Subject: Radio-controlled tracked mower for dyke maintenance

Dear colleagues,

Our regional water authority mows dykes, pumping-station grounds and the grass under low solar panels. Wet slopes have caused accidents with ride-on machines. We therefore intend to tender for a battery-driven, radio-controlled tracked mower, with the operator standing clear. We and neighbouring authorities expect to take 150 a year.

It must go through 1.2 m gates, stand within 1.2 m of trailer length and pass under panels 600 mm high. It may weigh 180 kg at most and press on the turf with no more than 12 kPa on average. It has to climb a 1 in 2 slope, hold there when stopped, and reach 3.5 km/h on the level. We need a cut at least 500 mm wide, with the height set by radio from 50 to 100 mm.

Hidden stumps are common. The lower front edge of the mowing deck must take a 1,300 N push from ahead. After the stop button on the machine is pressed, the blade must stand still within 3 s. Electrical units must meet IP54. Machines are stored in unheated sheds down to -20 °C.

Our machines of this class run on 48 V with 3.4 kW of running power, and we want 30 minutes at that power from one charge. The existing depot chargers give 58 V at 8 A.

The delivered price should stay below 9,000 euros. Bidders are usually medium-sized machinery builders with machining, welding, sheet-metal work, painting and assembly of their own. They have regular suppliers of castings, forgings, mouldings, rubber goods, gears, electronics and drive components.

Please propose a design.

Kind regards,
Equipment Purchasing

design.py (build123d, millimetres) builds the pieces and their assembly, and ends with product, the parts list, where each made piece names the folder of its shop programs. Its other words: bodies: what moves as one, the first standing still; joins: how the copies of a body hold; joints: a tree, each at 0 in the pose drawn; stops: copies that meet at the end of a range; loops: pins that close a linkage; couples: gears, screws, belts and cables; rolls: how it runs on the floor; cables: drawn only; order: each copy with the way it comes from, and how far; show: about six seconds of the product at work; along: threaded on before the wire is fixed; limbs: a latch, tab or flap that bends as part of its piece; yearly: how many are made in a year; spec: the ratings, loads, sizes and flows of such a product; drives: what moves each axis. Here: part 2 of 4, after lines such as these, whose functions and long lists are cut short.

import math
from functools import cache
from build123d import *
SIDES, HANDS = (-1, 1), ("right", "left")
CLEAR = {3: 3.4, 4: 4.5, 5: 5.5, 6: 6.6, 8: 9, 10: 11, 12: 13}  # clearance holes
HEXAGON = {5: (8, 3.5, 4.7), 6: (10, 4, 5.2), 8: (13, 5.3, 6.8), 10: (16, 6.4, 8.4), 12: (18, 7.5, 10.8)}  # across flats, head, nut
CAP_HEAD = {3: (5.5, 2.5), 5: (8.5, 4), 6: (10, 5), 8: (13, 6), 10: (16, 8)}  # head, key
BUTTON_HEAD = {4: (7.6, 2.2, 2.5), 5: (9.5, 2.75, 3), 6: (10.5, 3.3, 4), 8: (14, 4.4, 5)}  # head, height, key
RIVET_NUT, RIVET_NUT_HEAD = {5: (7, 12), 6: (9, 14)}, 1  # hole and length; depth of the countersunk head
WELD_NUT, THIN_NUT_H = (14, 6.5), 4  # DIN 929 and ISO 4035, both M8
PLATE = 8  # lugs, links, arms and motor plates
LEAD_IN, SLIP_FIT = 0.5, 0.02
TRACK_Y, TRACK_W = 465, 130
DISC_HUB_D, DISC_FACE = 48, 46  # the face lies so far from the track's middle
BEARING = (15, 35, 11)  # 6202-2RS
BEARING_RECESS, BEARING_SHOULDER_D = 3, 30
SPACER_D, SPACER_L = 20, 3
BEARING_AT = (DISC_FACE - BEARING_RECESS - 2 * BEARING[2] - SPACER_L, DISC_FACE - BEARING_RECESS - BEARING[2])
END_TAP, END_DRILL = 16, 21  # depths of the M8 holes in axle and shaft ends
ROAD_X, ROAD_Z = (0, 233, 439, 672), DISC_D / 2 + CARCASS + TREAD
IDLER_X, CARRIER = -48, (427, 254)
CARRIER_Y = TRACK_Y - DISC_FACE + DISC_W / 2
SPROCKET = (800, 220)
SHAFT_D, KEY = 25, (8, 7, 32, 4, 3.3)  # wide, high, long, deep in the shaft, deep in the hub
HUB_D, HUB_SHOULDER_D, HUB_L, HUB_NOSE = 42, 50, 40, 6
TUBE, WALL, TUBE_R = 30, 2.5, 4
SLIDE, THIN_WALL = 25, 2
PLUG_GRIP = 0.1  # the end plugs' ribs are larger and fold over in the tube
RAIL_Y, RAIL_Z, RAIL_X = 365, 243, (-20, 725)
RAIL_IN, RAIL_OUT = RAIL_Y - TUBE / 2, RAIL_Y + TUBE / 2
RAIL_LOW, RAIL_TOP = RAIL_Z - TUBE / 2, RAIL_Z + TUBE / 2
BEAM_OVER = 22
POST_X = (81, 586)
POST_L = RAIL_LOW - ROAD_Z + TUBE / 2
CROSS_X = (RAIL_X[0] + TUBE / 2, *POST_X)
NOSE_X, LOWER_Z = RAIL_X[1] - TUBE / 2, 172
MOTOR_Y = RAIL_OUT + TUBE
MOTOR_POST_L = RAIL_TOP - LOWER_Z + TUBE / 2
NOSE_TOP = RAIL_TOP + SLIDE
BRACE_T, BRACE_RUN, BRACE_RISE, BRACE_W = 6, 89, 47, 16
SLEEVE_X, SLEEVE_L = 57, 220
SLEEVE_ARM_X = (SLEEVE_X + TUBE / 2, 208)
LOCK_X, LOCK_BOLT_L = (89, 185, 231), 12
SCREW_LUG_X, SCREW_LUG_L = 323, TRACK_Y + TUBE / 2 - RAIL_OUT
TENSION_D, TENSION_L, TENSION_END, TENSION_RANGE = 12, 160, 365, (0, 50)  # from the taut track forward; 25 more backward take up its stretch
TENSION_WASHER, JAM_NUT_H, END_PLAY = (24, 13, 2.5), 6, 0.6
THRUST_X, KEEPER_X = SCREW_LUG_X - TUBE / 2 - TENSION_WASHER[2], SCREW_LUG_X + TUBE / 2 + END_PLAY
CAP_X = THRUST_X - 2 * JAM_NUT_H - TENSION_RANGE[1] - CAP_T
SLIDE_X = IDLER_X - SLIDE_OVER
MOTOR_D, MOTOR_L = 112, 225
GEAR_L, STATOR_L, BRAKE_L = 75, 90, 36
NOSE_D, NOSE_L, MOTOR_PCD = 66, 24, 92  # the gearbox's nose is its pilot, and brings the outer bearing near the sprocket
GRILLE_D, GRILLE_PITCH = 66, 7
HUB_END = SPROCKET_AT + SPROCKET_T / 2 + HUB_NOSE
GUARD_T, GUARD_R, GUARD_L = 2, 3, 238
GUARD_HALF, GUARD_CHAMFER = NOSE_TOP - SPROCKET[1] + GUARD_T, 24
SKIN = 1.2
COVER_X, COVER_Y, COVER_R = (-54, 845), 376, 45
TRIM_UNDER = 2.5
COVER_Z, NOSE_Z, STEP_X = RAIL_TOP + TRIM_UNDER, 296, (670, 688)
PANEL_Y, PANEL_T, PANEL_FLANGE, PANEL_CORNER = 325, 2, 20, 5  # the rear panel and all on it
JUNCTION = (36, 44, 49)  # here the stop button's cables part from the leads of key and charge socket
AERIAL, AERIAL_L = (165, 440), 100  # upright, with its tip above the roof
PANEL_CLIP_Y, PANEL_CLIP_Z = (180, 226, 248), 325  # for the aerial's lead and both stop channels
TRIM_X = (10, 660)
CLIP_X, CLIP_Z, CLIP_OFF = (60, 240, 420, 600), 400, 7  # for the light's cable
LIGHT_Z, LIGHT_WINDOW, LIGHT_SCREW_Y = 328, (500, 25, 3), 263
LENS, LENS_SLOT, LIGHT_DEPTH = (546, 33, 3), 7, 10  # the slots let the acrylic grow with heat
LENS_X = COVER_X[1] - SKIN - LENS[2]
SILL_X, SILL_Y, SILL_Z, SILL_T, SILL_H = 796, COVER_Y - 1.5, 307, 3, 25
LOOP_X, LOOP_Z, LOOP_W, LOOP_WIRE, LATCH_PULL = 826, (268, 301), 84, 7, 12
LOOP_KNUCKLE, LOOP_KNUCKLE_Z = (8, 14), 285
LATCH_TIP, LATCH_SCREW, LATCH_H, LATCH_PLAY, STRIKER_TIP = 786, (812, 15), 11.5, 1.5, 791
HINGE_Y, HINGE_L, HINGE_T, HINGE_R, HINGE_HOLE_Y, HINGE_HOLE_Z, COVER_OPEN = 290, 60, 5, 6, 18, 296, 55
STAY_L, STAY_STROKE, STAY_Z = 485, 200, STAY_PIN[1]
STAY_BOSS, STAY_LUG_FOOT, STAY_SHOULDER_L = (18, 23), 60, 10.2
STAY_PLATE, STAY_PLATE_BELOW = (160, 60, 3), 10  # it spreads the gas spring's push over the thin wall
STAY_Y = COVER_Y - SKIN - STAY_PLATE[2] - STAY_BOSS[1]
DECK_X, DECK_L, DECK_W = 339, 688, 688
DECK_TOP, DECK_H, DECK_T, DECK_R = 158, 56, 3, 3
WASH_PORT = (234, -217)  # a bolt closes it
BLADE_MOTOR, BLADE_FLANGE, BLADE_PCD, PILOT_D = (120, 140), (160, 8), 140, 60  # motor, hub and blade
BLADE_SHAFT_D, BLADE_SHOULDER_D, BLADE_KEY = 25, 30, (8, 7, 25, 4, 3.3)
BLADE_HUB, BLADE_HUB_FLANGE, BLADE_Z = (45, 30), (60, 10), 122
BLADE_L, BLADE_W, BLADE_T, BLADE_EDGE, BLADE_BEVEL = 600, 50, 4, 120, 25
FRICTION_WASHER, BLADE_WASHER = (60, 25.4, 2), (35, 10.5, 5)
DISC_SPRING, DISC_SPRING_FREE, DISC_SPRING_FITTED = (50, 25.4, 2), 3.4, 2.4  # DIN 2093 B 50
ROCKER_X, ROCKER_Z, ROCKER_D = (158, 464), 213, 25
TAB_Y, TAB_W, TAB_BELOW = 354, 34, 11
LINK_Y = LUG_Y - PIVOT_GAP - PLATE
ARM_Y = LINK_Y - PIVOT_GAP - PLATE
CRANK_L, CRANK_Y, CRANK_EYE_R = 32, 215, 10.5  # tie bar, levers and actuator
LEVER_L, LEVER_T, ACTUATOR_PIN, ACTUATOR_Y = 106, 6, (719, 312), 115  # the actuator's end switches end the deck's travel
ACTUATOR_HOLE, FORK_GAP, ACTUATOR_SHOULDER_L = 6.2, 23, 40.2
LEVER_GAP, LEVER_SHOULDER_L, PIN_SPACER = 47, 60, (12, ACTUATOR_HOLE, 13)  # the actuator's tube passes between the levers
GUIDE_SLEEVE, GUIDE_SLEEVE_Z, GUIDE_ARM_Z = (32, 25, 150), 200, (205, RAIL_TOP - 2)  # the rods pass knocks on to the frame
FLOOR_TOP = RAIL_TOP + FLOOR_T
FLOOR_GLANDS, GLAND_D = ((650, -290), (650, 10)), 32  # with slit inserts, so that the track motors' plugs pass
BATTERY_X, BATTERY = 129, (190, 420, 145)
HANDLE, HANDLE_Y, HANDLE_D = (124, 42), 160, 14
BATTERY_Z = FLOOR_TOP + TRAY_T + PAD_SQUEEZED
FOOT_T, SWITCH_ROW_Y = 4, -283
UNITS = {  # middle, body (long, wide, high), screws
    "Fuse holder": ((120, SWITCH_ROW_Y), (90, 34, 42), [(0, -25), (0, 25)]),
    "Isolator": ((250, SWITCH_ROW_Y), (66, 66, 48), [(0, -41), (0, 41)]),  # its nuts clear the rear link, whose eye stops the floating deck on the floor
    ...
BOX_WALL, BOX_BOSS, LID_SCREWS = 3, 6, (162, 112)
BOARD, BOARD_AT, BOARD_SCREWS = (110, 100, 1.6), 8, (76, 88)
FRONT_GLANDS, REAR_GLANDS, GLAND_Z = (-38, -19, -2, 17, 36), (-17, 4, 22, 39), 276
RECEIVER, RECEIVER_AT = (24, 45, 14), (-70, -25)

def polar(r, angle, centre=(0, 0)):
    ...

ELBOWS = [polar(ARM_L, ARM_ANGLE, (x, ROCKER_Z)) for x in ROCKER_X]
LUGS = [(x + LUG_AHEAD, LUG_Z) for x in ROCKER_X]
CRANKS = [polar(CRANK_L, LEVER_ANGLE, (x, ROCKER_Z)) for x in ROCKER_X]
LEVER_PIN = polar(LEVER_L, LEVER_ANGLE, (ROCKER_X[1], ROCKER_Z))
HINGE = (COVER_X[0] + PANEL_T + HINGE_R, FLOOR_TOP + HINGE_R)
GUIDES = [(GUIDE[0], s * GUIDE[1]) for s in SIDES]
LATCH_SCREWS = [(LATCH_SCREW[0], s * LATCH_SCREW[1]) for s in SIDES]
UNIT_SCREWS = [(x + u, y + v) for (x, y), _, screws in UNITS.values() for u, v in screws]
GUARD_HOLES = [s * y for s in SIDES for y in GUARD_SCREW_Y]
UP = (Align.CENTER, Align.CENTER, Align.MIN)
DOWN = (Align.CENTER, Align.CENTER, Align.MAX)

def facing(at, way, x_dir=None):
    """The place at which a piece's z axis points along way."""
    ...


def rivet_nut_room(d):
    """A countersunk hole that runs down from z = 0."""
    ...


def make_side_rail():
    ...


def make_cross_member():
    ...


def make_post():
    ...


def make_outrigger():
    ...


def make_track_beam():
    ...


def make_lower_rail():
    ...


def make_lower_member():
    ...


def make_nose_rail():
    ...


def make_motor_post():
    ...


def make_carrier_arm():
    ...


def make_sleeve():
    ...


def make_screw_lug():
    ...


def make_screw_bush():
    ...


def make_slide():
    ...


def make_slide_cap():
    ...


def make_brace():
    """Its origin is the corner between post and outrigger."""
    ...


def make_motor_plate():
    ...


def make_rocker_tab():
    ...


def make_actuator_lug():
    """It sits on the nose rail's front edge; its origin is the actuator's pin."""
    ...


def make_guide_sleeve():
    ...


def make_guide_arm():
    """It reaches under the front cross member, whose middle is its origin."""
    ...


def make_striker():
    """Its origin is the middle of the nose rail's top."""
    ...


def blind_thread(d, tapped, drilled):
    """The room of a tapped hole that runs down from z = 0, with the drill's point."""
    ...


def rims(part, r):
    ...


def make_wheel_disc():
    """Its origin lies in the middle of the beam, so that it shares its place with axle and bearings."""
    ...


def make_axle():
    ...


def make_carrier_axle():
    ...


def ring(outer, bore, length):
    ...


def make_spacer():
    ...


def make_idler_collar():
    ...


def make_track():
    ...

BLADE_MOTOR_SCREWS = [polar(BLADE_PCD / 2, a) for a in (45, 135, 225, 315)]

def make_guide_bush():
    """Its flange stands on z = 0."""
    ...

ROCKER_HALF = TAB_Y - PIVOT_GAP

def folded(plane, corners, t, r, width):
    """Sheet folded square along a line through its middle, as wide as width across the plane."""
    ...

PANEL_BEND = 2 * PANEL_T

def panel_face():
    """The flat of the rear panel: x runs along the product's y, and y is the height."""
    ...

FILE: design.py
def make_rear_panel():
    """Its outside lies on z = 0. The flange on its lower edge carries the gas springs' push from the side walls to the hinges."""
    with BuildPart() as panel:
        extrude(panel_face(), amount=PANEL_T)
        with BuildSketch(Plane.YZ):
            with Locations((COVER_Z + PANEL_BEND, -PANEL_T)):
                Circle(PANEL_BEND)
                Circle(PANEL_T, mode=Mode.SUBTRACT)
                Rectangle(PANEL_BEND, PANEL_BEND, align=(Align.MAX, Align.MIN), mode=Mode.INTERSECT)
            with Locations((COVER_Z, -PANEL_T)):
                Rectangle(PANEL_T, PANEL_FLANGE - PANEL_T, align=(Align.MIN, Align.MAX))
        extrude(amount=PANEL_Y, both=True)
        fillet(panel.edges().filter_by(Axis.Y).group_by(Axis.Z)[0], PANEL_CORNER)
    return panel.part


SILL_BEND = 2 * SILL_T


def sill_foot():
    """The flat of the sill, which fills the nose from corner to corner."""
    with BuildSketch() as foot:
        with Locations((COVER_X[1] - SKIN - SILL_X, 0)):
            RectangleRounded(4 * COVER_R, 2 * (COVER_Y - SKIN), COVER_R - SKIN, align=(Align.MAX, Align.CENTER))
        with Locations((SILL_BEND, 0)):
            Rectangle(2 * COVER_R, 2 * SILL_Y, align=(Align.MIN, Align.CENTER), mode=Mode.INTERSECT)
    return foot.sketch


def make_nose_sill():
    """Its upstand carries the latch's pull to the side walls."""
    with BuildPart() as sill:
        extrude(sill_foot(), amount=SILL_T)
        with BuildSketch(Plane.XZ):
            with Locations((SILL_BEND, SILL_BEND)):
                Circle(SILL_BEND)
                Circle(SILL_T, mode=Mode.SUBTRACT)
                Rectangle(SILL_BEND, SILL_BEND, align=Align.MAX, mode=Mode.INTERSECT)
            with Locations((0, SILL_BEND)):
                Rectangle(SILL_T, SILL_H - SILL_BEND, align=Align.MIN)
        extrude(amount=SILL_Y, both=True)
        with Locations(*[facing((x - SILL_X, y, 0), (0, 0, -1)) for x, y in LATCH_SCREWS]):
            add(rivet_nut_room(5), mode=Mode.SUBTRACT)
    return sill.part


def make_stay_plate():
    """Its origin is the side screw."""
    with BuildPart() as plate:
        with BuildSketch():
            with Locations((0, -STAY_PLATE_BELOW)):
                RectangleRounded(*STAY_PLATE[:2], 20, align=(Align.CENTER, Align.MIN))
            Circle(CLEAR[6] / 2, mode=Mode.SUBTRACT)
        extrude(amount=STAY_PLATE[2])
    return plate.part


def make_stay_boss():
    """Tapped M6 right through: the side screw goes into one end, the gas spring's screw into the other."""
    return ring(STAY_BOSS[0], 6, STAY_BOSS[1])


def make_lens():
    with BuildPart() as lens:
        with BuildSketch():
            RectangleRounded(*LENS[:2], 2)
            with GridLocations(2 * LIGHT_SCREW_Y, 0, 2, 1):
                SlotOverall(LENS_SLOT, CLEAR[4], mode=Mode.SUBTRACT)
        extrude(amount=LENS[2])
    return lens.part


LIGHT_LINE = [(s * (LENS[1] - SKIN) / 2, z) for s, z in ((-1, LIGHT_DEPTH), (-1, SKIN / 2), (1, SKIN / 2), (1, LIGHT_DEPTH))]
STANDOFF_D, LIGHT_LEAD_HOLE = 7.1, 6


def make_light_housing():
    with BuildPart() as housing:
        add(folded(Plane.YZ, LIGHT_LINE, SKIN, SKIN, LENS[0]))
        with GridLocations(2 * LIGHT_SCREW_Y, 0, 2, 1):
            Hole(STANDOFF_D / 2)
        with Locations((LIGHT_WINDOW[0] / 2, 0)):  # for the strip's lead
            Hole(LIGHT_LEAD_HOLE / 2)
    return housing.part


# ---------------------------------------------------------------- standard parts

def hexagon(across, low, high):
    with BuildPart() as prism:
        with BuildSketch(Plane.XY.offset(low)):
            RegularPolygon(across / 2, 6, major_radius=False)
        extrude(amount=high - low)
    return prism.part


def make_hex_bolt(d, length):
    across, head, _ = HEXAGON[d]
    with BuildPart() as bolt:
        add(hexagon(across, 0, head))
        Cone(across / 2 + 1.7 * head, across / 2 - 0.2, head, align=UP, mode=Mode.INTERSECT)
        Cylinder(d / 2, length, align=DOWN)
    return bolt.part


def make_cap_screw(d, length):
    head, key = CAP_HEAD[d]
    with BuildPart() as screw:
        Cylinder(head / 2, d, align=UP)
        chamfer(screw.edges().group_by(Axis.Z)[-1], 0.08 * d)
        add(hexagon(key, d / 2, d), mode=Mode.SUBTRACT)
        Cylinder(d / 2, length, align=DOWN)
    return screw.part


def make_button_screw(d, length):
    head, high, key = BUTTON_HEAD[d]
    with BuildPart() as screw:
        with BuildSketch(Plane.XZ):
            with BuildLine():
                Polyline((0.62 * key, high), (0, high), (0, -length), (d / 2, -length), (d / 2, 0), (head / 2, 0), (head / 2, 0.15 * high))
                RadiusArc((head / 2, 0.15 * high), (0.62 * key, high), -0.6 * head)
            make_face()
        revolve(axis=Axis.Z)
        add(hexagon(key, 0.4 * high, high), mode=Mode.SUBTRACT)
    return screw.part


def make_nut(d, collar=0, across=None, high=None):
    across, high = across or HEXAGON[d][0], high or HEXAGON[d][2]
    with BuildPart() as nut:
        add(hexagon(across, 0, high))
        Cylinder(0.45 * across, high + collar, align=UP)
        Hole(d / 2)
    return nut.part


def make_shoulder_screw(d, shoulder_l, thread, thread_l, head, head_h):
    """ISO 7379; the shoulder's end lies on z = 0."""
    with BuildPart() as screw:
        with Locations((0, 0, shoulder_l)):
            Cylinder(head / 2, head_h, align=UP)
        chamfer(screw.edges().group_by(Axis.Z)[-1], 0.6)
        add(hexagon(d / 2, shoulder_l + 0.4 * head_h, shoulder_l + head_h), mode=Mode.SUBTRACT)
        Cylinder(d / 2 - 0.02, shoulder_l, align=UP)
        Cylinder(thread / 2, thread_l, align=DOWN)
    return screw.part


def make_rivet_nut(d):
    # Setting it raises a bulge behind the sheet
    with BuildPart() as nut:
        add(rivet_nut_room(d))
        Hole(d / 2)
        Cylinder(d / 2 + 0.25, RIVET_NUT[d][1] / 2, align=DOWN, mode=Mode.SUBTRACT)
    return nut.part


def make_disc_spring():
    """As clamped; its inner edge stands on z = 0."""
    outer, inner, t = DISC_SPRING
    with BuildPart() as disc:
        with BuildSketch(Plane.XZ):
            Polygon((inner / 2, 0), (outer / 2, DISC_SPRING_FITTED - t), (outer / 2, DISC_SPRING_FITTED), (inner / 2, t), align=None)
        revolve(axis=Axis.Z)
    return disc.part


def make_bearing_inner_ring():
    return ring(21.4, BEARING[0], BEARING[2])


def make_bearing_outer_ring():
    with BuildPart() as outer:
        add(ring(BEARING[1], 21.5, BEARING[2]))
        with Locations((0, 0, 0), (0, 0, BEARING[2])):  # the seals lie a little back
            Cylinder(14.5, 0.6, mode=Mode.SUBTRACT)
    return outer.part


def make_key(key, edge=0.3):
    """DIN 6885 A; without its broken edges, its keyway."""
    with BuildPart() as part:
        with BuildSketch():
            SlotOverall(key[2], key[0])
        extrude(amount=key[1])
        if edge:
            chamfer(part.edges().group_by(Axis.Z)[0] + part.edges().group_by(Axis.Z)[-1], edge)
    return part.part


def keyway(d, key, at):
    """A key's place in a shaft along z."""
    return facing((d / 2 - key[3], 0, at), (1, 0, 0), (0, 0, 1))


def make_tube_plug():
    bore = TUBE - 2 * WALL
    with BuildPart() as plug:
        with BuildSketch():
            RectangleRounded(TUBE, TUBE, TUBE_R)
        extrude(amount=4)
        fillet(plug.faces().sort_by(Axis.Z)[-1].edges(), 1.6)
        with BuildSketch():
            RectangleRounded(bore - 2, bore - 2, 1)
        extrude(amount=-13)
        with BuildSketch(*[Plane.XY.offset(-z) for z in (3, 6.5, 10)]):  # the ribs that grip the tube
            RectangleRounded(bore + PLUG_GRIP, bore + PLUG_GRIP, TUBE_R - WALL + PLUG_GRIP / 2)
        extrude(amount=-1.2)
        Box(bore - 5, bore - 5, 13, align=DOWN, mode=Mode.SUBTRACT)
    return plug.part


# ---------------------------------------------------------------- gearmotor: the flange lies on z = 0 and the shaft points to +z

def turned(*steps):
    """A stack of (diameter, from, to) about z."""
    with BuildPart() as stack:
        for d, low, high in steps:
            with Locations((0, 0, low)):
                Cylinder(d / 2, high - low, align=UP)
    return stack.part


MOTOR_BOLTS = [polar(MOTOR_PCD / 2, a) for a in (45, 135, 225, 315)]
STATOR_END = -GEAR_L - STATOR_L
STATOR_D, COWL_LAP, COWL_T = 108, 12, 2
KEY_AT = HUB_END - HUB_L / 2
MOTOR_LEAD = (-68, -GEAR_L - STATOR_L / 2)
SHAFT_BEARING, SEAL_L = (52, SHAFT_D + 0.1, 15), 6  # 6205
SHAFT_BEARINGS, ROTOR_BEARINGS = (2, -35), (-GEAR_L - 12, STATOR_END + 1)
SEAL_AT = SHAFT_BEARINGS[0] + SHAFT_BEARING[2]
COWL_SCREWS = (60, 180, 300)


def make_gear_case():
    with BuildPart() as case:
        add(turned((MOTOR_D, -GEAR_L, 0), (NOSE_D, 0, NOSE_L)))
        chamfer([rims(case, MOTOR_D / 2)[-1], rims(case, NOSE_D / 2)[-1]], 1)
        add(turned((32, SEAL_AT, NOSE_L), (42, SEAL_AT, SEAL_AT + SEAL_L), (SHAFT_BEARING[0], SHAFT_BEARINGS[1], SEAL_AT), (44, -38, SHAFT_BEARINGS[1]), (92, -GEAR_L, -38)),
            mode=Mode.SUBTRACT)
        with Locations(*MOTOR_BOLTS):
            Cylinder(10 / 2, 18, align=DOWN, mode=Mode.SUBTRACT)
    return case.part


def make_shaft_seal():
    return ring(42, 30, SEAL_L)


def make_shaft_bearing():
    return ring(*SHAFT_BEARING)


def make_drive_shaft():
    """With the planet carriers and the planets of both stages."""
    with BuildPart() as shaft:
        add(turned((SHAFT_D - SLIP_FIT, -39, HUB_END - 0.5), (29.9, SEAL_AT + 0.1, HUB_END - HUB_L), (76, -44, -39), (76, -62, -58)))
        chamfer(shaft.edges().group_by(Axis.Z)[-1], LEAD_IN)
        for low, high, d in ((-58, -44, 34), (-73, -62, 36)):
            with Locations((0, 0, low)), PolarLocations(45.5 - d / 2, 3):
                Cylinder(d / 2, high - low, align=UP)
        with Locations(keyway(SHAFT_D, KEY, KEY_AT)):
            add(make_key(KEY, 0), mode=Mode.SUBTRACT)
        with Locations((0, 0, HUB_END - 0.5)):
            add(blind_thread(8, END_TAP + 2, END_DRILL + 2), mode=Mode.SUBTRACT)
    return shaft.part


def make_motor_housing():
    with BuildPart() as housing:
        add(turned((STATOR_D, STATOR_END, -GEAR_L), (MOTOR_D, -GEAR_L - 8, -GEAR_L)))
        with Locations((0, 0, -GEAR_L - 8)), PolarLocations(STATOR_D / 2, 24, 7.5):  # cooling ribs
            Box(8, 6, STATOR_L - 8, align=DOWN, mode=Mode.SUBTRACT)
        with Locations(facing((MOTOR_LEAD[0], 0, MOTOR_LEAD[1]), (1, 0, 0))):  # cable gland
            Cylinder(11, 22, align=UP)
        add(turned((20, STATOR_END, -GEAR_L), (BEARING[1], ROTOR_BEARINGS[1], ROTOR_BEARINGS[0] + BEARING[2]), (94, STATOR_END + 13, -GEAR_L - 13)),
            mode=Mode.SUBTRACT)
    return housing.part


def make_motor_stator():
    with BuildPart() as stator:
        add(turned((94, STATOR_END + 22, -GEAR_L - 22), (84, STATOR_END + 15, -GEAR_L - 15)))
        Hole(55 / 2)
    return stator.part


def make_rotor_bearing():
    """6202."""
    return ring(BEARING[1], BEARING[0] + 0.1, BEARING[2])


def make_motor_rotor():
    """With sun wheel, magnets, brake disc and fan."""
    with BuildPart() as rotor:
        add(turned((BEARING[0], 9 - MOTOR_L, -GEAR_L), (18.5, -GEAR_L, -63), (54, STATOR_END + 22, -GEAR_L - 22), (62, STATOR_END - 6.2, STATOR_END - 0.2),
            (80, 20 - MOTOR_L, 22 - MOTOR_L)))
        with Locations((0, 0, 20 - MOTOR_L)), PolarLocations(24, 7):
            Box(32, 1.5, 8, align=DOWN)
    return rotor.part


def make_motor_brake():
    with BuildPart() as brake:
        add(turned((87, STATOR_END - BRAKE_L, STATOR_END)))
        add(turned((64, STATOR_END - 6.4, STATOR_END), (25, STATOR_END - BRAKE_L, STATOR_END)), mode=Mode.SUBTRACT)
    return brake.part


def make_fan_cowl():
    with BuildPart() as cowl:
        add(turned((MOTOR_D, 3 - MOTOR_L, STATOR_END + COWL_LAP)))
        fillet(cowl.edges().group_by(Axis.Z)[0], 14)
        add(turned((GRILLE_D, -MOTOR_L, 4 - MOTOR_L)))
        fillet(cowl.edges().group_by(Axis.Z)[0], 1.5)
        with BuildPart(mode=Mode.SUBTRACT) as inside:
            add(turned((STATOR_D, 6 - MOTOR_L, STATOR_END + COWL_LAP)))
            fillet(inside.edges().group_by(Axis.Z)[0], 19)
            add(turned((GRILLE_D - 2 * COWL_T, COWL_T - MOTOR_L, 7 - MOTOR_L)))
        with BuildSketch(Plane.XY.offset(-MOTOR_L)):
            with Locations(*[(u * GRILLE_PITCH, v * GRILLE_PITCH) for u in range(-4, 5)
                for v in range(-4, 5) if math.hypot(u, v) * GRILLE_PITCH < GRILLE_D / 2 - 4]):
                Rectangle(4.5, 4.5)
        extrude(amount=COWL_T, mode=Mode.SUBTRACT)
        for a in COWL_SCREWS:  # dents in the rim
            with BuildPart(mode=Mode.SUBTRACT):
                add(turned((MOTOR_D + 2, -MOTOR_L, 22 - MOTOR_L)))
                with BuildPart(mode=Mode.SUBTRACT) as floor:
                    add(turned((MOTOR_D - 1.5, 5 - MOTOR_L, 23 - MOTOR_L)))
                    fillet(floor.edges().group_by(Axis.Z)[0], 17.5)
                with BuildSketch(Plane.XY.offset(-MOTOR_L)):
                    Polygon(polar(36, a), polar(66, a - 27), polar(66, a + 27), align=None)
                extrude(amount=22, mode=Mode.INTERSECT)
    return cowl.part


# ---------------------------------------------------------------- other bought units

BLADE_MOTOR_Z = DECK_TOP + PLATE
BLADE_HUB_Z = BLADE_Z + FRICTION_WASHER[2]
SPINDLE_Z = BLADE_Z - BLADE_T - DISC_SPRING_FITTED  # the blade's washer stops on the spindle's end, which sets the spring's force
BLADE_SHAFT_END = SPINDLE_Z - BLADE_MOTOR_Z
BLADE_KEY_AT = BLADE_HUB_Z + BLADE_HUB[1] / 2 - BLADE_MOTOR_Z
BLADE_LEAD = (-30, 16)


def make_blade_motor():
    d, high = BLADE_MOTOR
    with BuildPart() as motor:
        add(turned((d, 0, high), (BLADE_FLANGE[0], 0, BLADE_FLANGE[1]), (PILOT_D, -PLATE, 0)))
        fillet(motor.edges().group_by(Axis.Z)[-1], 6)
        with Locations((0, 0, 20)), PolarLocations(d / 2, 20):  # cooling ribs
            Box(10, 8, high - 32, align=UP, mode=Mode.SUBTRACT)
        add(turned((BLADE_SHOULDER_D + 0.1, -PLATE, high - 6), (71, 25, high - 25)), mode=Mode.SUBTRACT)
        with Locations((0, BLADE_LEAD[0], high)):  # cable gland
            Cylinder(11, BLADE_LEAD[1], align=UP)
        with Locations(*BLADE_MOTOR_SCREWS):
            Hole(CLEAR[8] / 2)
    return motor.part


def make_blade_rotor():
    high = BLADE_MOTOR[1]
    with BuildPart() as rotor:
        add(turned((BLADE_SHAFT_D - SLIP_FIT, BLADE_SHAFT_END, 0), (BLADE_SHOULDER_D, BLADE_HUB_Z + BLADE_HUB[1] - BLADE_MOTOR_Z, high - 7), (70, 25.1, high - 25.1)))
        chamfer(rotor.edges().group_by(Axis.Z)[0], LEAD_IN)
        with Locations(keyway(BLADE_SHAFT_D, BLADE_KEY, BLADE_KEY_AT)):
            add(make_key(BLADE_KEY, 0), mode=Mode.SUBTRACT)
        with Locations((0, 0, BLADE_SHAFT_END)):
            Cylinder(10 / 2, 24, align=UP, mode=Mode.SUBTRACT)
    return rotor.part


def hinge_leaf(knuckles, reach, holes, d, sense):
    """The pin lies along y; the leaf runs along +x on the side that sense gives."""
    with BuildPart() as leaf:
        with Locations((HINGE_R + 0.5, 0, sense * (HINGE_R - HINGE_T / 2))):
            Box(reach - HINGE_R - 0.5, HINGE_L, HINGE_T, align=(Align.MIN, Align.CENTER, Align.CENTER))
        for y, wide in knuckles:
            with Locations((0, y, 0)):
                Cylinder(HINGE_R - 0.2, wide, rotation=(90, 0, 0))
            with Locations((1, y, sense * (HINGE_R - HINGE_T / 2))):
                Box(HINGE_R, wide, HINGE_T, align=(Align.MIN, Align.CENTER, Align.CENTER))
        with Locations(*[(holes, k * HINGE_HOLE_Y) for k in SIDES]):
            Hole(d / 2)
    return leaf.part


def make_hinge_fixed_leaf():
    with BuildPart() as leaf:
        add(hinge_leaf([(k * HINGE_L / 3, HINGE_L / 3) for k in SIDES], CROSS_X[0] - HINGE[0] + 10, CROSS_X[0] - HINGE[0], CLEAR[6], -1))
        Cylinder(3, HINGE_L, rotation=(90, 0, 0))
    return leaf.part


def make_hinge_moving_leaf():
    with BuildPart() as leaf:
        add(hinge_leaf([(0, HINGE_L / 3 - 0.3)], HINGE_HOLE_Z - HINGE[1] + 10, HINGE_HOLE_Z - HINGE[1], 5, 1))
        Cylinder(3.05, HINGE_L, rotation=(90, 0, 0), mode=Mode.SUBTRACT)
    return leaf.part


STAY_TUBE = (20, STAY_STROKE + 62)


def stay_eye():
    with BuildPart() as eye:
        Cylinder(8, 10, rotation=(90, 0, 0))
        Box(12, 10, STAY_TUBE[0], align=UP)
        Cylinder(8.1 / 2, 10, rotation=(90, 0, 0), mode=Mode.SUBTRACT)
    return eye.part


def make_gas_spring_tube():
    with BuildPart() as tube:
        add(turned((18, *STAY_TUBE)))
        fillet(tube.edges().filter_by(GeomType.CIRCLE), 2)
        add(turned((15, STAY_TUBE[0] + 4, STAY_TUBE[1] - 15), (8.1, STAY_TUBE[1] - 15, STAY_TUBE[1])), mode=Mode.SUBTRACT)
        add(stay_eye())
    return tube.part


def make_gas_spring_rod():
    """Its piston meets the tube's end when the cover is open."""
    piston = STAY_L - STAY_TUBE[1] + 15
    with BuildPart() as rod:
        add(turned((8, STAY_TUBE[0], piston), (14.9, piston, piston + 8)))
        add(stay_eye())
    return rod.part


def make_latch_case():
    with BuildPart() as case:
        with BuildSketch(Plane.XY.offset(SILL_Z)), Locations(((SILL_X + COVER_X[1] - 2.5) / 2, 0)):
            RectangleRounded(COVER_X[1] - 2.5 - SILL_X, 44, 3)
        extrude(amount=-LATCH_H)
        with Locations((SILL_X, 0, LOOP_Z[1])):
            Box(LOOP_X + LATCH_PULL + LOOP_WIRE / 2 - SILL_X, 14.2, LOOP_WIRE + 0.2, align=(Align.MIN, Align.CENTER, Align.CENTER), mode=Mode.SUBTRACT)
        with Locations((LOOP_X + LATCH_PULL / 2, 0, LOOP_Z[1])):
            Box(LATCH_PULL + LOOP_WIRE, 44, LOOP_WIRE + 0.2, mode=Mode.SUBTRACT)
        with Locations(*[(*at, SILL_Z) for at in LATCH_SCREWS]):
            Hole(CLEAR[5] / 2)
    return case.part


def make_latch_bolt():
    """With the loop that pulls it; its tip is bevelled underneath, so that the cover slams shut."""
    top, low = LOOP_Z[1] + LOOP_WIRE / 2, LOOP_Z[1] - LOOP_WIRE / 2
    with BuildPart() as bolt:
        with BuildLine(Plane.YZ.offset(LOOP_X)) as loop:
            FilletPolyline(*[(s * LOOP_W / 2, LOOP_Z[k]) for s, k in ((-1, 0), (1, 0), (1, 1), (-1, 1))], radius=6, close=True)
        with BuildSketch(Plane((LOOP_X, 0, LOOP_Z[0]), z_dir=(0, 1, 0))):
            Circle(LOOP_WIRE / 2 - 0.05)
        sweep(path=loop.wire())
        with Locations(*[facing((LOOP_X, s * LOOP_W / 2, LOOP_KNUCKLE_Z), (0, 1, 0)) for s in SIDES]):
            Cylinder(LOOP_KNUCKLE[0] / 2, LOOP_KNUCKLE[1])
        with BuildSketch(Plane.XZ):
            Polygon((LATCH_TIP, top), (LATCH_TIP, top - 0.5), (LATCH_TIP + 6.5, low), (LOOP_X + LOOP_WIRE / 2, low), (LOOP_X + LOOP_WIRE / 2, top), align=None)
        extrude(amount=7, both=True)
    return bolt.part


def make_edge_trim():
    with BuildPart() as trim:
        with BuildSketch(Plane.YZ) as section:
            Rectangle(SKIN + 3, TRIM_UNDER + 3, align=(Align.CENTER, Align.MIN))
            fillet(section.vertices().group_by(Axis.Y)[-1], 1)
            with Locations((0, TRIM_UNDER)):
                Rectangle(SKIN, 3, align=(Align.CENTER, Align.MIN), mode=Mode.SUBTRACT)
        extrude(amount=TRIM_X[1] - TRIM_X[0])
    return trim.part


def make_cable_clip(d):
    """The cable runs along x."""
    with BuildPart() as clip:
        Box(20, 20, 2, align=UP)
        Box(6, d + 4, CLIP_OFF + d / 2 + 2, align=UP)
        with Locations((0, 0, CLIP_OFF)):
            Cylinder(d / 2 + 0.1, 6, rotation=(0, 90, 0), mode=Mode.SUBTRACT)
    return clip.part


def make_led_strip():
    with BuildPart() as strip:
        Box(LIGHT_WINDOW[0] - 10, 10, 1, align=UP)
        with GridLocations(20, 0, 24, 1):
            Box(5, 5, 2.4, align=UP)
    return strip.part


FLOOR_GLAND_H, FLOOR_GLAND_THREAD, MOTOR_CABLE_D = 36, 11, 11


def make_floor_gland():
    """With its insert in place."""
    with BuildPart() as gland:
        add(turned((GLAND_D, -FLOOR_GLAND_THREAD, 0), (38, 0, FLOOR_GLAND_H)))
        fillet(gland.edges().group_by(Axis.Z)[-1], 5)
        add([hexagon(40, 0, 7), hexagon(40, 10, 24)])
        Hole(MOTOR_CABLE_D / 2 + 0.1)
    return gland.part

def make_panel_nut(d, across, low, high):
    with BuildPart() as nut:
        add(hexagon(across, low, low + high))
        Hole(d / 2)
    return nut.part


def make_junction_box():
    """It sticks to the rear panel's inside, on z = 0."""
    with BuildPart() as box:
        Box(*JUNCTION, align=DOWN)
        fillet(box.edges().filter_by(Axis.Z), 3)
    return box.part


KEY_SWITCH_L, CHARGE_SOCKET_L, PANEL_THREAD = 34, 24, 10  # both end in potted backs


def make_key_switch():
    with BuildPart() as switch:
        add(turned((23, 0, 4), (19, -20, 0), (17, -KEY_SWITCH_L, -20)))
        chamfer(switch.edges().group_by(Axis.Z)[-1], 1.5)
        with BuildSketch(Plane.YZ):  # the key
            Rectangle(7, 14, align=(Align.CENTER, Align.MIN))
            with Locations((0, 21)):
                RectangleRounded(22, 20, 7)
            with Locations((0, 26)):
                Circle(2.5, mode=Mode.SUBTRACT)
        extrude(amount=1, both=True)
    return switch.part


CHARGE_FLANGE, CHARGE_MOUTH = (30, 3), (24, 11)
CHARGE_HINGE, CHARGE_KNUCKLE, CHARGE_EAR, CHARGE_PIN_D = (0, 18, 9), (7, 12), 3, 2.5


def make_charge_socket():
    """Its four contacts are sleeves, sunk in the insulator; two ears hold the lid's pin."""
    d, wide = CHARGE_KNUCKLE
    with BuildPart() as socket:
        with BuildSketch(Plane.YZ):
            with Locations(CHARGE_HINGE[1:]):
                Circle(d / 2)
                Rectangle(d, CHARGE_HINGE[2], align=(Align.CENTER, Align.MAX))
        extrude(amount=wide / 2 + CHARGE_EAR, both=True)
        with Locations(CHARGE_HINGE):
            Box(wide + 0.2, d, d + 1, mode=Mode.SUBTRACT)
            Cylinder(CHARGE_PIN_D / 2, wide + CHARGE_EAR, rotation=(0, 90, 0))
        Box(wide + 2 * CHARGE_EAR, CHARGE_HINGE[1], CHARGE_FLANGE[1], align=(Align.CENTER, Align.MIN, Align.MIN))
        add(turned((CHARGE_FLANGE[0], 0, CHARGE_FLANGE[1]), (CHARGE_MOUTH[0], 0, CHARGE_MOUTH[1]), (20, -PANEL_THREAD, 0), (19, -CHARGE_SOCKET_L, 0)))
        with Locations((0, 0, CHARGE_MOUTH[1])), PolarLocations(5.5, 4, 45):
            Hole(3 / 2, CHARGE_MOUTH[1])
    return socket.part


def make_charge_cap():
    """The socket's sprung lid, hinged at the top."""
    (d, high), (knuckle_d, wide) = CHARGE_MOUTH, CHARGE_KNUCKLE
    with BuildPart() as cap:
        add(turned((d + 4, CHARGE_FLANGE[1], high + 2)))
        chamfer(cap.edges().group_by(Axis.Z)[-1], 0.6)
        with Locations(CHARGE_HINGE):
            Box(wide, knuckle_d, knuckle_d - 1, align=(Align.CENTER, Align.MAX, Align.CENTER))
            Cylinder(knuckle_d / 2, wide, rotation=(0, 90, 0))
            Cylinder(CHARGE_PIN_D / 2 + 0.05, wide, rotation=(0, 90, 0), mode=Mode.SUBTRACT)
        Cylinder(d / 2, high, align=UP, mode=Mode.SUBTRACT)
    return cap.part


def make_aerial():
    """Its whip stands along y."""
    with BuildPart() as aerial:
        add(turned((12, 0, 26), (6.35, -PANEL_THREAD, 0)))
        with Locations(facing((0, 0, 19), (0, 1, 0))):
            Cone(5, 4, AERIAL_L, align=UP)
        fillet(aerial.edges().group_by(Axis.Y)[-1], 3)
    return aerial.part


BATTERY_STUDS, STUD_Z, STUD_L = (-45, 45), 321, 12


def make_battery():
    with BuildPart() as battery:
        Box(*BATTERY, align=UP)
        fillet(battery.edges(), 4)
        with Locations(*[facing((x, -BATTERY[1] / 2, STUD_Z - BATTERY_Z), (0, -1, 0)) for x in BATTERY_STUDS],
            facing((BATTERY_STUDS[1], BATTERY[1] / 2, STUD_Z - BATTERY_Z), (0, 1, 0))):
            Cylinder(11, STUD_L, align=UP)
        for s in SIDES:  # carrying handles
            with BuildLine(Plane.XZ.offset(s * HANDLE_Y)) as bow:
                FilletPolyline(*[(k * HANDLE[0] / 2, BATTERY[2] + up * HANDLE[1]) for k, up in ((-1, 0), (-1, 1), (1, 1), (1, 0))], radius=HANDLE_D)
            with BuildSketch(Plane.XY.offset(BATTERY[2])), Locations((-HANDLE[0] / 2, -s * HANDLE_Y)):
                Circle(HANDLE_D / 2)
            sweep(path=bow.wire())
    return battery.part


SOCKET = 6  # how far sockets and covered terminals stand out
TERMINAL_Z = (279, 293)
TERMINALS = {  # (x side, y) of each
    "Fuse holder": [(-1, 0), (1, 0)], "Isolator": [(-1, 0), (1, 0)], "Contactor": [(-1, 0), (1, 0)],
    "Converter fuse": [(-1, 0), (1, 0)], "Converter": [(-1, -20), (-1, 20)], "Charge fuse": [(1, 0), (-1, 0)],
    "Tilt switch": [(-1, -9), (-1, 9)], "Cover switch": [(-1, 10)],
    "Blade driver": [(1, -30), (1, -5), (1, 25)], "Track driver": [(-1, -75), (-1, -25), (-1, 5), (-1, 45)], "Control box": []}
MOTOR_SOCKETS = {"Track driver": [(45, -75), (45, 75)], "Blade driver": [(19, 0)]}
MOTOR_SOCKET_H = 16


def floor_unit(name, ribs=0):
    """A sealed case on feet, with its sockets."""
    _, (long, wide, high), screws = UNITS[name]
    with BuildPart() as unit:
        Box(long, wide, high, align=UP)
        fillet(unit.edges().filter_by(Axis.Z), 4)
        if ribs:
            with Locations((0, 0, high)), GridLocations(0, (wide - 10) / ribs, 1, ribs):
                Box(long, 5, 6, align=DOWN, mode=Mode.SUBTRACT)
        with BuildSketch():
            for x, y in screws:
                across = abs(y) > wide / 2
                with Locations((x, y - math.copysign(4, y)) if across else (x - math.copysign(4, x), y)):
                    RectangleRounded(*((14, 22) if across else (22, 14)), 3)
        extrude(amount=FOOT_T)
        with Locations(*screws):
            Hole(CLEAR[5] / 2)
        for side, y in TERMINALS[name]:
            top = min(high - 2, TERMINAL_Z[1] - FLOOR_TOP + 6)
            with Locations((side * long / 2, y, 10)):
                Box(2 * SOCKET, 16, top - 10, align=UP)
        for x, y in MOTOR_SOCKETS.get(name, []):
            with Locations((x, y, high - 6)):
                Cylinder(13, MOTOR_SOCKET_H + 6, align=UP)
    return unit.part


def make_isolator():
    high = UNITS["Isolator"][1][2]
    with BuildPart() as isolator:
        add(floor_unit("Isolator"))
        add(turned((48, high, high + 8)))
        with Locations((0, 0, high + 8)):
            Box(46, 12, 16, align=UP)
    return isolator.part


GLAND_L, GLAND_BORE = 10, 5.2


def make_control_box():
    long, wide, high = UNITS["Control box"][1]
    with BuildPart() as box:
        add(floor_unit("Control box"))
        with Locations((0, 0, BOX_WALL)):
            Box(long - 2 * BOX_WALL, wide - 2 * BOX_WALL, high, align=UP, mode=Mode.SUBTRACT)
        with GridLocations(*LID_SCREWS, 2, 2):
            Box(12, 12, high, align=UP)
        with Locations((0, 0, high)), GridLocations(*LID_SCREWS, 2, 2):
            Hole(3 / 2, 10)
        with Locations((BOARD_AT, 0, BOX_WALL + BOX_BOSS)), GridLocations(*BOARD_SCREWS, 2, 2):
            Cylinder(3.5, BOX_BOSS, align=DOWN)
            Cylinder(3 / 2, BOX_BOSS, align=DOWN, mode=Mode.SUBTRACT)
        with Locations(*[facing((side * (long / 2 - BOX_WALL), y, GLAND_Z - FLOOR_TOP), (side, 0, 0))
            for side, ys in ((1, FRONT_GLANDS), (-1, REAR_GLANDS)) for y in ys]):
            Cylinder(7.5, GLAND_L + BOX_WALL, align=UP)
            Cylinder(GLAND_BORE / 2, GLAND_L + BOX_WALL, align=UP, mode=Mode.SUBTRACT)
    return box.part


def make_control_lid():
    long, wide, _ = UNITS["Control box"][1]
    with BuildPart() as lid:
        with BuildSketch():
            RectangleRounded(long, wide, 4)
            with GridLocations(*LID_SCREWS, 2, 2):
                Circle(CLEAR[3] / 2, mode=Mode.SUBTRACT)
        extrude(amount=BOX_WALL)
    return lid.part


def make_receiver():
    with BuildPart() as receiver:
        Box(*RECEIVER, align=UP)
        fillet(receiver.edges().filter_by(Axis.Z), 2)
    return receiver.part


# ---------------------------------------------------------------- catalogue units

LINEAR_ACTUATOR_RET = 205  # pin to pin, drawn in; with the stroke added when out
LINEAR_ACTUATOR_PIN = 6.4  # pin holes
LINEAR_ACTUATOR_LUG = 20  # rear eye's width and thickness
LINEAR_ACTUATOR_ROD = 20  # rod diameter, also the front eye's thickness
LINEAR_ACTUATOR_TUBE = 33  # tube diameter
LINEAR_ACTUATOR_MOTOR = 38  # motor diameter plus 4
LINEAR_ACTUATOR_OFF = 38  # tube's axis to motor's axis
LINEAR_ACTUATOR_CAN = 58  # motor length above the gearbox
LINEAR_ACTUATOR_GEAR = 30  # gearbox height


def make_linear_actuator_housing():
    low = LINEAR_ACTUATOR_LUG / 2 + 4  # gearbox's underside
    top = LINEAR_ACTUATOR_RET - LINEAR_ACTUATOR_ROD / 2 - LINEAR_ACTUATOR_PIN / 2 - 4
    with BuildPart() as housing:
        with BuildSketch(Plane.XY.offset(low)):
            with Locations((-LINEAR_ACTUATOR_OFF / 2, 0)):
                SlotCenterToCenter(LINEAR_ACTUATOR_OFF, LINEAR_ACTUATOR_MOTOR + 6)
        extrude(amount=LINEAR_ACTUATOR_GEAR)
        fillet(housing.edges().group_by(Axis.Z)[0] + housing.edges().group_by(Axis.Z)[-1], 2.5)
        with BuildSketch(Plane.XY.offset(low + LINEAR_ACTUATOR_GEAR * 0.6)):
            with Locations((-LINEAR_ACTUATOR_OFF / 2, 0)):
                SlotCenterToCenter(LINEAR_ACTUATOR_OFF, LINEAR_ACTUATOR_MOTOR + 7)
                SlotCenterToCenter(LINEAR_ACTUATOR_OFF, LINEAR_ACTUATOR_MOTOR + 5, mode=Mode.SUBTRACT)
        extrude(amount=0.6, mode=Mode.SUBTRACT)  # gearbox joint
        with Locations((0, 0, low / 2 + 1)):
            Box(LINEAR_ACTUATOR_LUG, LINEAR_ACTUATOR_LUG, low + 2)
        with Locations(Location((0, 0, 0), (90, 0, 0))):
            Cylinder(LINEAR_ACTUATOR_LUG / 2, LINEAR_ACTUATOR_LUG)
            Cylinder(LINEAR_ACTUATOR_PIN / 2, 2 * LINEAR_ACTUATOR_LUG, mode=Mode.SUBTRACT)
        with Locations((-LINEAR_ACTUATOR_OFF * 0.9, 0, low - 5)):
            Cylinder(5, 12)  # cable gland
        with Locations((0, 0, (low + LINEAR_ACTUATOR_GEAR + top) / 2)):
            Cylinder(LINEAR_ACTUATOR_TUBE / 2, top - low - LINEAR_ACTUATOR_GEAR)
        with Locations((0, 0, top - 7)):
            Cylinder(LINEAR_ACTUATOR_TUBE / 2 + 1.5, 14)  # end cap with the wiper
        with Locations((0, 0, low + LINEAR_ACTUATOR_GEAR - 2)):
            Cylinder(LINEAR_ACTUATOR_ROD / 2 + 0.15, LINEAR_ACTUATOR_RET, align=(Align.CENTER, Align.CENTER, Align.MIN), mode=Mode.SUBTRACT)
    return housing.part


def make_linear_actuator_motor():
    with BuildPart() as motor:
        with Locations((-LINEAR_ACTUATOR_OFF, 0, LINEAR_ACTUATOR_LUG / 2 + 4 + LINEAR_ACTUATOR_GEAR)):
            Cylinder(LINEAR_ACTUATOR_MOTOR / 2 - 2, LINEAR_ACTUATOR_CAN, align=(Align.CENTER, Align.CENTER, Align.MIN))
            fillet(motor.edges().group_by(Axis.Z)[-1], 3)
    return motor.part


def make_linear_actuator_rod():
    with BuildPart() as rod:
        with Locations((0, 0, LINEAR_ACTUATOR_RET + LINEAR_ACTUATOR_ROD / 2)):
            Cylinder(LINEAR_ACTUATOR_ROD / 2, LINEAR_ACTUATOR_RET + LINEAR_ACTUATOR_ROD / 2 - LINEAR_ACTUATOR_LUG / 2 - 4 - LINEAR_ACTUATOR_GEAR,
                align=(Align.CENTER, Align.CENTER, Align.MAX))
        chamfer(rod.edges().group_by(Axis.Z)[-1], 2)
        with Locations(Location((0, 0, LINEAR_ACTUATOR_RET), (90, 0, 0))):
            Cylinder(LINEAR_ACTUATOR_PIN / 2, 2 * LINEAR_ACTUATOR_ROD, mode=Mode.SUBTRACT)
    return rod.part


EMERGENCY_STOP_D = 22  # threaded body in the hole
EMERGENCY_STOP_COLLAR = 29.5  # collar diameter
EMERGENCY_STOP_COLLAR_H = 11  # collar height
EMERGENCY_STOP_HEAD = 40  # mushroom head diameter
EMERGENCY_STOP_HEAD_H = 19  # head height
EMERGENCY_STOP_RISE = 39  # head's top above the panel, without a key
EMERGENCY_STOP_TRAVEL = 5  # travel to the latch
EMERGENCY_STOP_PANEL = SKIN + 0.11  # the roof's thickness, and its curve across the nut
EMERGENCY_STOP_MAX_PANEL = 5  # thickest panel
EMERGENCY_STOP_NUT = 29  # fixing ring diameter
EMERGENCY_STOP_NUT_H = 6  # fixing ring height
EMERGENCY_STOP_DEEP = 51  # depth behind the panel's front
EMERGENCY_STOP_CASE = (36, 44)  # the sealed case round both contact blocks


def make_emergency_stop_body():
    with BuildPart() as body:
        Cylinder(EMERGENCY_STOP_COLLAR / 2, EMERGENCY_STOP_COLLAR_H, align=(Align.CENTER, Align.CENTER, Align.MIN))
        fillet(body.edges().group_by(Axis.Z)[-1], 1.2)
        Cylinder(EMERGENCY_STOP_D / 2, EMERGENCY_STOP_MAX_PANEL + EMERGENCY_STOP_NUT_H + 2, rotation=(180, 0, 0), align=(Align.CENTER, Align.CENTER, Align.MIN))
        with Locations((0, 0, EMERGENCY_STOP_COLLAR_H)):
            Cylinder(0.41 * EMERGENCY_STOP_D + 0.15, 2 * EMERGENCY_STOP_TRAVEL + 2, mode=Mode.SUBTRACT)  # the head's stem slides here
    return body.part


def make_emergency_stop_head():
    with BuildPart() as head:
        with Locations((0, 0, EMERGENCY_STOP_RISE - EMERGENCY_STOP_HEAD_H / 2)):
            Cylinder(EMERGENCY_STOP_HEAD / 2, EMERGENCY_STOP_HEAD_H)
        fillet(head.edges().group_by(Axis.Z)[-1], 0.5 * EMERGENCY_STOP_HEAD_H)
        fillet(head.edges().group_by(Axis.Z)[0], 1.5)
        with Locations((0, 0, EMERGENCY_STOP_COLLAR_H - 0.8)):
            Cylinder(0.41 * EMERGENCY_STOP_D, EMERGENCY_STOP_RISE - EMERGENCY_STOP_COLLAR_H - 2, align=(Align.CENTER, Align.CENTER, Align.MIN))
        with BuildSketch(Plane.XY.offset(EMERGENCY_STOP_RISE)):  # arrows that show the way to turn
            for a in (0, 120, 240):
                SlotArc(CenterArc((0, 0), 0.19 * EMERGENCY_STOP_HEAD, a, 60), 0.035 * EMERGENCY_STOP_HEAD)
                with Locations(Location((*polar(0.19 * EMERGENCY_STOP_HEAD, a), 0), (0, 0, a + 30))):
                    RegularPolygon(0.07 * EMERGENCY_STOP_HEAD, 3)
        extrude(amount=-0.7, mode=Mode.SUBTRACT)
    return head.part


def make_emergency_stop_nut():
    with BuildPart() as nut:
        with Locations((0, 0, -EMERGENCY_STOP_PANEL - EMERGENCY_STOP_NUT_H / 2)):
            Cylinder(EMERGENCY_STOP_NUT / 2, EMERGENCY_STOP_NUT_H)
            with PolarLocations(EMERGENCY_STOP_NUT / 2, 12):
                Cylinder(0.05 * EMERGENCY_STOP_NUT, EMERGENCY_STOP_NUT_H, mode=Mode.SUBTRACT)
            Cylinder(EMERGENCY_STOP_D / 2, EMERGENCY_STOP_NUT_H, mode=Mode.SUBTRACT)
    return nut.part


def make_emergency_stop_contacts():
    top = -EMERGENCY_STOP_MAX_PANEL - EMERGENCY_STOP_NUT_H - 2
    with BuildPart() as contacts:
        with Locations((0, 0, top)):
            Box(*EMERGENCY_STOP_CASE, EMERGENCY_STOP_DEEP + top, align=DOWN)
        fillet(contacts.edges().filter_by(Axis.Z), 3)
    return contacts.part


FLANGED_BUSH_BORE = 10  # shaft diameter
FLANGED_BUSH_OD = 12  # housing bore
FLANGED_BUSH_L = 10  # length in all, flange included
FLANGED_BUSH_FLANGE = 18  # flange diameter
FLANGED_BUSH_T = 1  # flange thickness
FLANGED_BUSH_CH = 0.8  # length of the lead-in outside


def make_flanged_bush_bush():
    with BuildPart() as bush:
        with Locations((0, 0, FLANGED_BUSH_T - FLANGED_BUSH_L)):
            Cylinder(FLANGED_BUSH_OD / 2, FLANGED_BUSH_L, align=(Align.CENTER, Align.CENTER, Align.MIN))
        chamfer(bush.edges().filter_by(GeomType.CIRCLE).sort_by(Axis.Z)[0], FLANGED_BUSH_CH, FLANGED_BUSH_CH * math.tan(math.radians(30)),
            reference=bush.faces().filter_by(GeomType.CYLINDER)[0])
        Cylinder(FLANGED_BUSH_FLANGE / 2, FLANGED_BUSH_T, align=(Align.CENTER, Align.CENTER, Align.MIN))
        Cylinder(FLANGED_BUSH_BORE / 2, 3 * FLANGED_BUSH_L, mode=Mode.SUBTRACT)
        rims = bush.edges().filter_by(GeomType.CIRCLE)
        chamfer(rims.group_by(Axis.Z)[-1].sort_by(SortBy.RADIUS)[0], 0.3 * FLANGED_BUSH_T)
        fillet(rims.group_by(Axis.Z)[-1].sort_by(SortBy.RADIUS)[-1], 0.2 * FLANGED_BUSH_T)
    return bush.part


# ---------------------------------------------------------------- places

def outward(x, y, z, side):
    """At y from the middle plane on that side, with z pointing away from it."""
    return facing((x, side * y, z), (0, side, 0))


def upright(at, y, angle=0, thick=PLATE):
    """For a plate that stands in an x-z plane from y to y + thick, turned up from +x by angle."""
    return facing((at[0], y + thick, at[1]), (0, -1, 0)) * Rot(0, 0, angle)


def flank(y, side, thick=PLATE):
    """Where something that lies from y to y + thick on the left begins on that side."""
    return y if side > 0 else -y - thick


def turn(side):
    return Rot(0, 0, 90 - 90 * side)


def along(a, b, y):
    """At a, with z toward b, in the upright plane at y."""
    return Plane((a[0], y, a[1]), x_dir=(a[1] - b[1], 0, b[0] - a[0]), z_dir=(b[0] - a[0], 0, b[1] - a[1])).location


def rear(y, z, x=COVER_X[0]):
    """Facing backward; on the rear panel's outside, unless x is given."""
    return facing((x, y, z), (-1, 0, 0), (0, -1, 0))


def inward(at, y, side):
    """At y from the middle plane on that side, with z pointing toward it and y up."""
    return facing((at[0], side * y, at[1]), (0, -side, 0), (side, 0, 0))


def panel_clip(y):
    return facing((COVER_X[0] + PANEL_T, y, PANEL_CLIP_Z), (1, 0, 0), (0, 0, 1))


STATIONS = [(x, ROAD_Z) for x in ROAD_X] + [(IDLER_X, RAIL_Z)]
SEATS = [facing((x, s * TRACK_Y, z), (0, s * way, 0)) for s in SIDES for x, z in STATIONS for way in SIDES]
SEATS += [outward(CARRIER[0], CARRIER_Y, CARRIER[1], s) for s in SIDES]
WHEELS = [f"{hand} {wheel} {disc}" for hand in HANDS for wheel in (*[f"road wheel {k + 1}" for k in range(len(ROAD_X))], "idler") for disc in ("inner", "outer")]
WHEELS += [f"{hand} carrier" for hand in HANDS]
ROAD_SEATS, IDLER_SEATS = [[k for k, name in enumerate(WHEELS) if kind in name] for kind in ("road", "idler")]
DRIVES = [outward(SPROCKET[0], MOTOR_Y, SPROCKET[1], s) for s in SIDES]
TUBE_ENDS = [facing(at, way) for s in SIDES for at, way in (
    ((-BEAM_OVER, s * TRACK_Y, ROAD_Z), (-1, 0, 0)), ((RAIL_X[0], s * RAIL_Y, RAIL_Z), (-1, 0, 0)),
    ((ROAD_X[-1] + BEAM_OVER, s * TRACK_Y, ROAD_Z), (1, 0, 0)), ((RAIL_X[1], s * RAIL_Y, RAIL_Z), (1, 0, 0)),
    *[((x, s * RAIL_Y, RAIL_LOW - POST_L), (0, 0, -1)) for x in POST_X])]
GUARD_SCREWS = [facing((NOSE_X, y, SPROCKET[1] + k * GUARD_HALF), (0, 0, k)) for k in SIDES for y in GUARD_HOLES]
BLADE_PLACE = Pos(DECK_X, 0, BLADE_MOTOR_Z)
PIVOTS = ([outward(x, ROCKER_HALF, ROCKER_Z, s) for x in ROCKER_X for s in SIDES] + [outward(x, ARM_Y + PLATE, z, s) for x, z in ELBOWS for s in SIDES]
          + [outward(x, LINK_Y + PLATE, z, s) for x, z in LUGS for s in SIDES] + [outward(x, CRANK_Y + PLATE, z, 1) for x, z in CRANKS])
FORK_Y = [ACTUATOR_Y + flank(FORK_GAP / 2, s) for s in SIDES]
LEVER_Y = [ACTUATOR_Y + flank(LEVER_GAP / 2, s, LEVER_T) for s in SIDES]
LEVER_BOLT = outward(LEVER_PIN[0], ACTUATOR_Y - LEVER_SHOULDER_L / 2, LEVER_PIN[1], 1)
ACTUATOR_LONG = math.dist(ACTUATOR_PIN, LEVER_PIN)
ACTUATOR_PLACE = along(ACTUATOR_PIN, LEVER_PIN, ACTUATOR_Y)
STAY_EYE_Y = STAY_Y - STAY_SHOULDER_L / 2
RIVET_NUTS = ([place * Pos(0, 0, -GUARD_T) for place in GUARD_SCREWS] + [facing((*at, SILL_Z), (0, 0, -1)) for at in LATCH_SCREWS]
              + [Pos(*at, FLOOR_TOP) for at in UNIT_SCREWS])
LIGHT_PLACE = facing((LENS_X - LIGHT_DEPTH, 0, LIGHT_Z), (1, 0, 0))
BOX_X, BOX_Y = UNITS["Control box"][0]
BOX_TOP = FLOOR_TOP + UNITS["Control box"][1][2]


def on_floor(name):
    return Pos(*UNITS[name][0], FLOOR_TOP)


def corners(size):
    return [(u * size[0] / 2, v * size[1] / 2) for u in SIDES for v in SIDES]


def copies(piece, places):
    return [place * piece for place in places]


if __name__ == "__main__":
    assembly = Compound(children=[
        *copies(make_side_rail(), [Pos(RAIL_X[0], s * RAIL_Y, RAIL_Z) for s in SIDES]),  # Side rail
        *copies(make_cross_member(), [Pos(x, 0, RAIL_Z) for x in CROSS_X]),  # Cross member
        *copies(make_post(), [Pos(x, s * RAIL_Y, RAIL_LOW - POST_L) for s in SIDES for x in POST_X]),  # Post
        *copies(make_outrigger(), [Pos(x, s * RAIL_OUT, z) * turn(s) for xs, z in ((POST_X, ROAD_Z), (SLEEVE_ARM_X, RAIL_Z)) for s in SIDES for x in xs]),  # Outrigger
        *copies(make_track_beam(), [Pos(-BEAM_OVER, s * TRACK_Y, ROAD_Z) for s in SIDES]),  # Track beam
        *copies(make_brace(), [facing((x - s * BRACE_T / 2, s * RAIL_OUT, ROAD_Z + TUBE / 2), (s, 0, 0), (0, s, 0)) for s in SIDES for x in POST_X]),  # Brace
        *copies(make_lower_rail(), [Pos(POST_X[1] + TUBE / 2, s * RAIL_Y, LOWER_Z) for s in SIDES]),  # Lower rail
        Pos(NOSE_X, 0, LOWER_Z) * make_lower_member(),  # Lower member-1
        *copies(make_motor_post(), [Pos(NOSE_X, s * (RAIL_OUT + TUBE / 2), RAIL_TOP - MOTOR_POST_L) for s in SIDES]),  # Motor post
        Pos(NOSE_X, 0, RAIL_TOP + SLIDE / 2) * make_nose_rail(),  # Nose rail-1
        *copies(make_motor_plate(), DRIVES),  # Motor plate
        *copies(make_sleeve(), [Pos(SLEEVE_X, s * TRACK_Y, RAIL_Z) for s in SIDES]),  # Sleeve
        *copies(make_screw_lug(), [Pos(SCREW_LUG_X, s * RAIL_OUT, RAIL_Z) * turn(s) for s in SIDES]),  # Screw lug
        *copies(make_carrier_arm(), [Pos(CARRIER[0], s * RAIL_OUT, CARRIER[1]) * turn(s) for s in SIDES]),  # Carrier arm
        *copies(make_carrier_axle(), SEATS[20:]),  # Carrier axle
        *copies(make_rocker_tab(), [upright((x, ROCKER_Z), flank(TAB_Y, s)) for x in ROCKER_X for s in SIDES]),  # Rocker tab
        *copies(make_actuator_lug(), [upright(ACTUATOR_PIN, y) for y in FORK_Y]),  # Actuator lug
        upright((NOSE_X, NOSE_TOP), -PLATE / 2) * make_striker(),  # Striker-1
        *copies(make_guide_arm(), [upright((CROSS_X[-1], RAIL_Z), y - PLATE / 2) for _, y in GUIDES]),  # Guide arm
        *copies(make_guide_sleeve(), [Pos(*at, GUIDE_SLEEVE_Z) for at in GUIDES]),  # Guide sleeve
        *copies(make_guide_bush(), [facing((*at, GUIDE_SLEEVE_Z + (k > 0) * GUIDE_SLEEVE[2]), (0, 0, k)) for k in SIDES for at in GUIDES]),  # Guide bush
        *copies(make_nut(8, 0, *WELD_NUT), [facing((x, s * TRACK_Y, RAIL_LOW), (0, 0, -1)) for s in SIDES for x in LOCK_X] + [facing((*WASH_PORT, DECK_TOP - DECK_T), (0, 0, -1))]),  # Weld nut
        *copies(make_tube_plug(), TUBE_ENDS),  # Tube plug

        *copies(make_slide(), [Pos(SLIDE_X, s * TRACK_Y, RAIL_Z) for s in SIDES]),  # Slide
        *copies(make_slide_cap(), [facing((CAP_X, s * TRACK_Y, RAIL_Z), (1, 0, 0)) for s in SIDES]),  # Slide cap
        *copies(turned((TENSION_D, -TENSION_L, 0)), [facing((TENSION_END, s * TRACK_Y, RAIL_Z), (1, 0, 0)) for s in SIDES]),  # Tension screw
        *copies(make_nut(TENSION_D, high=JAM_NUT_H), [facing((THRUST_X - k * JAM_NUT_H, s * TRACK_Y, RAIL_Z), (-1, 0, 0)) for s in SIDES for k in (0, 1)]),  # Jam nut
        *copies(make_nut(TENSION_D, 3.6), [facing((KEEPER_X + TENSION_WASHER[2], s * TRACK_Y, RAIL_Z), (1, 0, 0)) for s in SIDES]),  # Keeper nut
        *copies(ring(*TENSION_WASHER), [facing((x, s * TRACK_Y, RAIL_Z), (1, 0, 0)) for s in SIDES for x in (THRUST_X, KEEPER_X)]),  # Tension washer
        *copies(make_screw_bush(), [facing((SCREW_LUG_X - TUBE / 2, s * TRACK_Y, RAIL_Z), (1, 0, 0)) for s in SIDES]),  # Screw bush
        *copies(make_hex_bolt(8, LOCK_BOLT_L), [facing((x, s * TRACK_Y, RAIL_Z - SLIDE / 2 - LOCK_BOLT_L), (0, 0, -1)) for s in SIDES for x in LOCK_X]),  # Lock bolt
        *copies(make_axle(), SEATS[:20:2]),  # Axle
        *copies(make_wheel_disc(), SEATS),  # Wheel disc
        *copies(make_bearing_inner_ring(), [seat * Pos(0, 0, z) for seat in SEATS for z in BEARING_AT]),  # Bearing inner ring
        *copies(make_bearing_outer_ring(), [seat * Pos(0, 0, z) for seat in SEATS for z in BEARING_AT]),  # Bearing outer ring
        *copies(make_spacer(), [seat * Pos(0, 0, BEARING_AT[1] - SPACER_L) for seat in SEATS] + [SEATS[k] * Pos(0, 0, TUBE / 2) for k in ROAD_SEATS]),  # Spacer
        *copies(make_idler_collar(), [SEATS[k] * Pos(0, 0, SLIDE / 2) for k in IDLER_SEATS]),  # Idler collar
        *copies(ring(24, 8.4, 2), [seat * Pos(0, 0, DISC_FACE - BEARING_RECESS) for seat in SEATS]),  # Wheel washer
        *copies(make_button_screw(8, 16), [seat * Pos(0, 0, DISC_FACE - BEARING_RECESS + 2) for seat in SEATS]),  # Wheel screw
        *copies(make_track(), [Pos(0, s * TRACK_Y, 0) for s in SIDES]),  # Track

        *copies(make_gear_case(), DRIVES),  # Gear case
        *copies(make_drive_shaft(), DRIVES),  # Drive shaft
        *copies(make_shaft_seal(), [d * Pos(0, 0, SEAL_AT) for d in DRIVES]),  # Shaft seal
        *copies(make_shaft_bearing(), [d * Pos(0, 0, z) for d in DRIVES for z in SHAFT_BEARINGS]),  # Shaft bearing
        *copies(make_motor_housing(), DRIVES),  # Motor housing
        *copies(make_motor_stator(), DRIVES),  # Motor stator
        *copies(make_motor_rotor(), DRIVES),  # Motor rotor
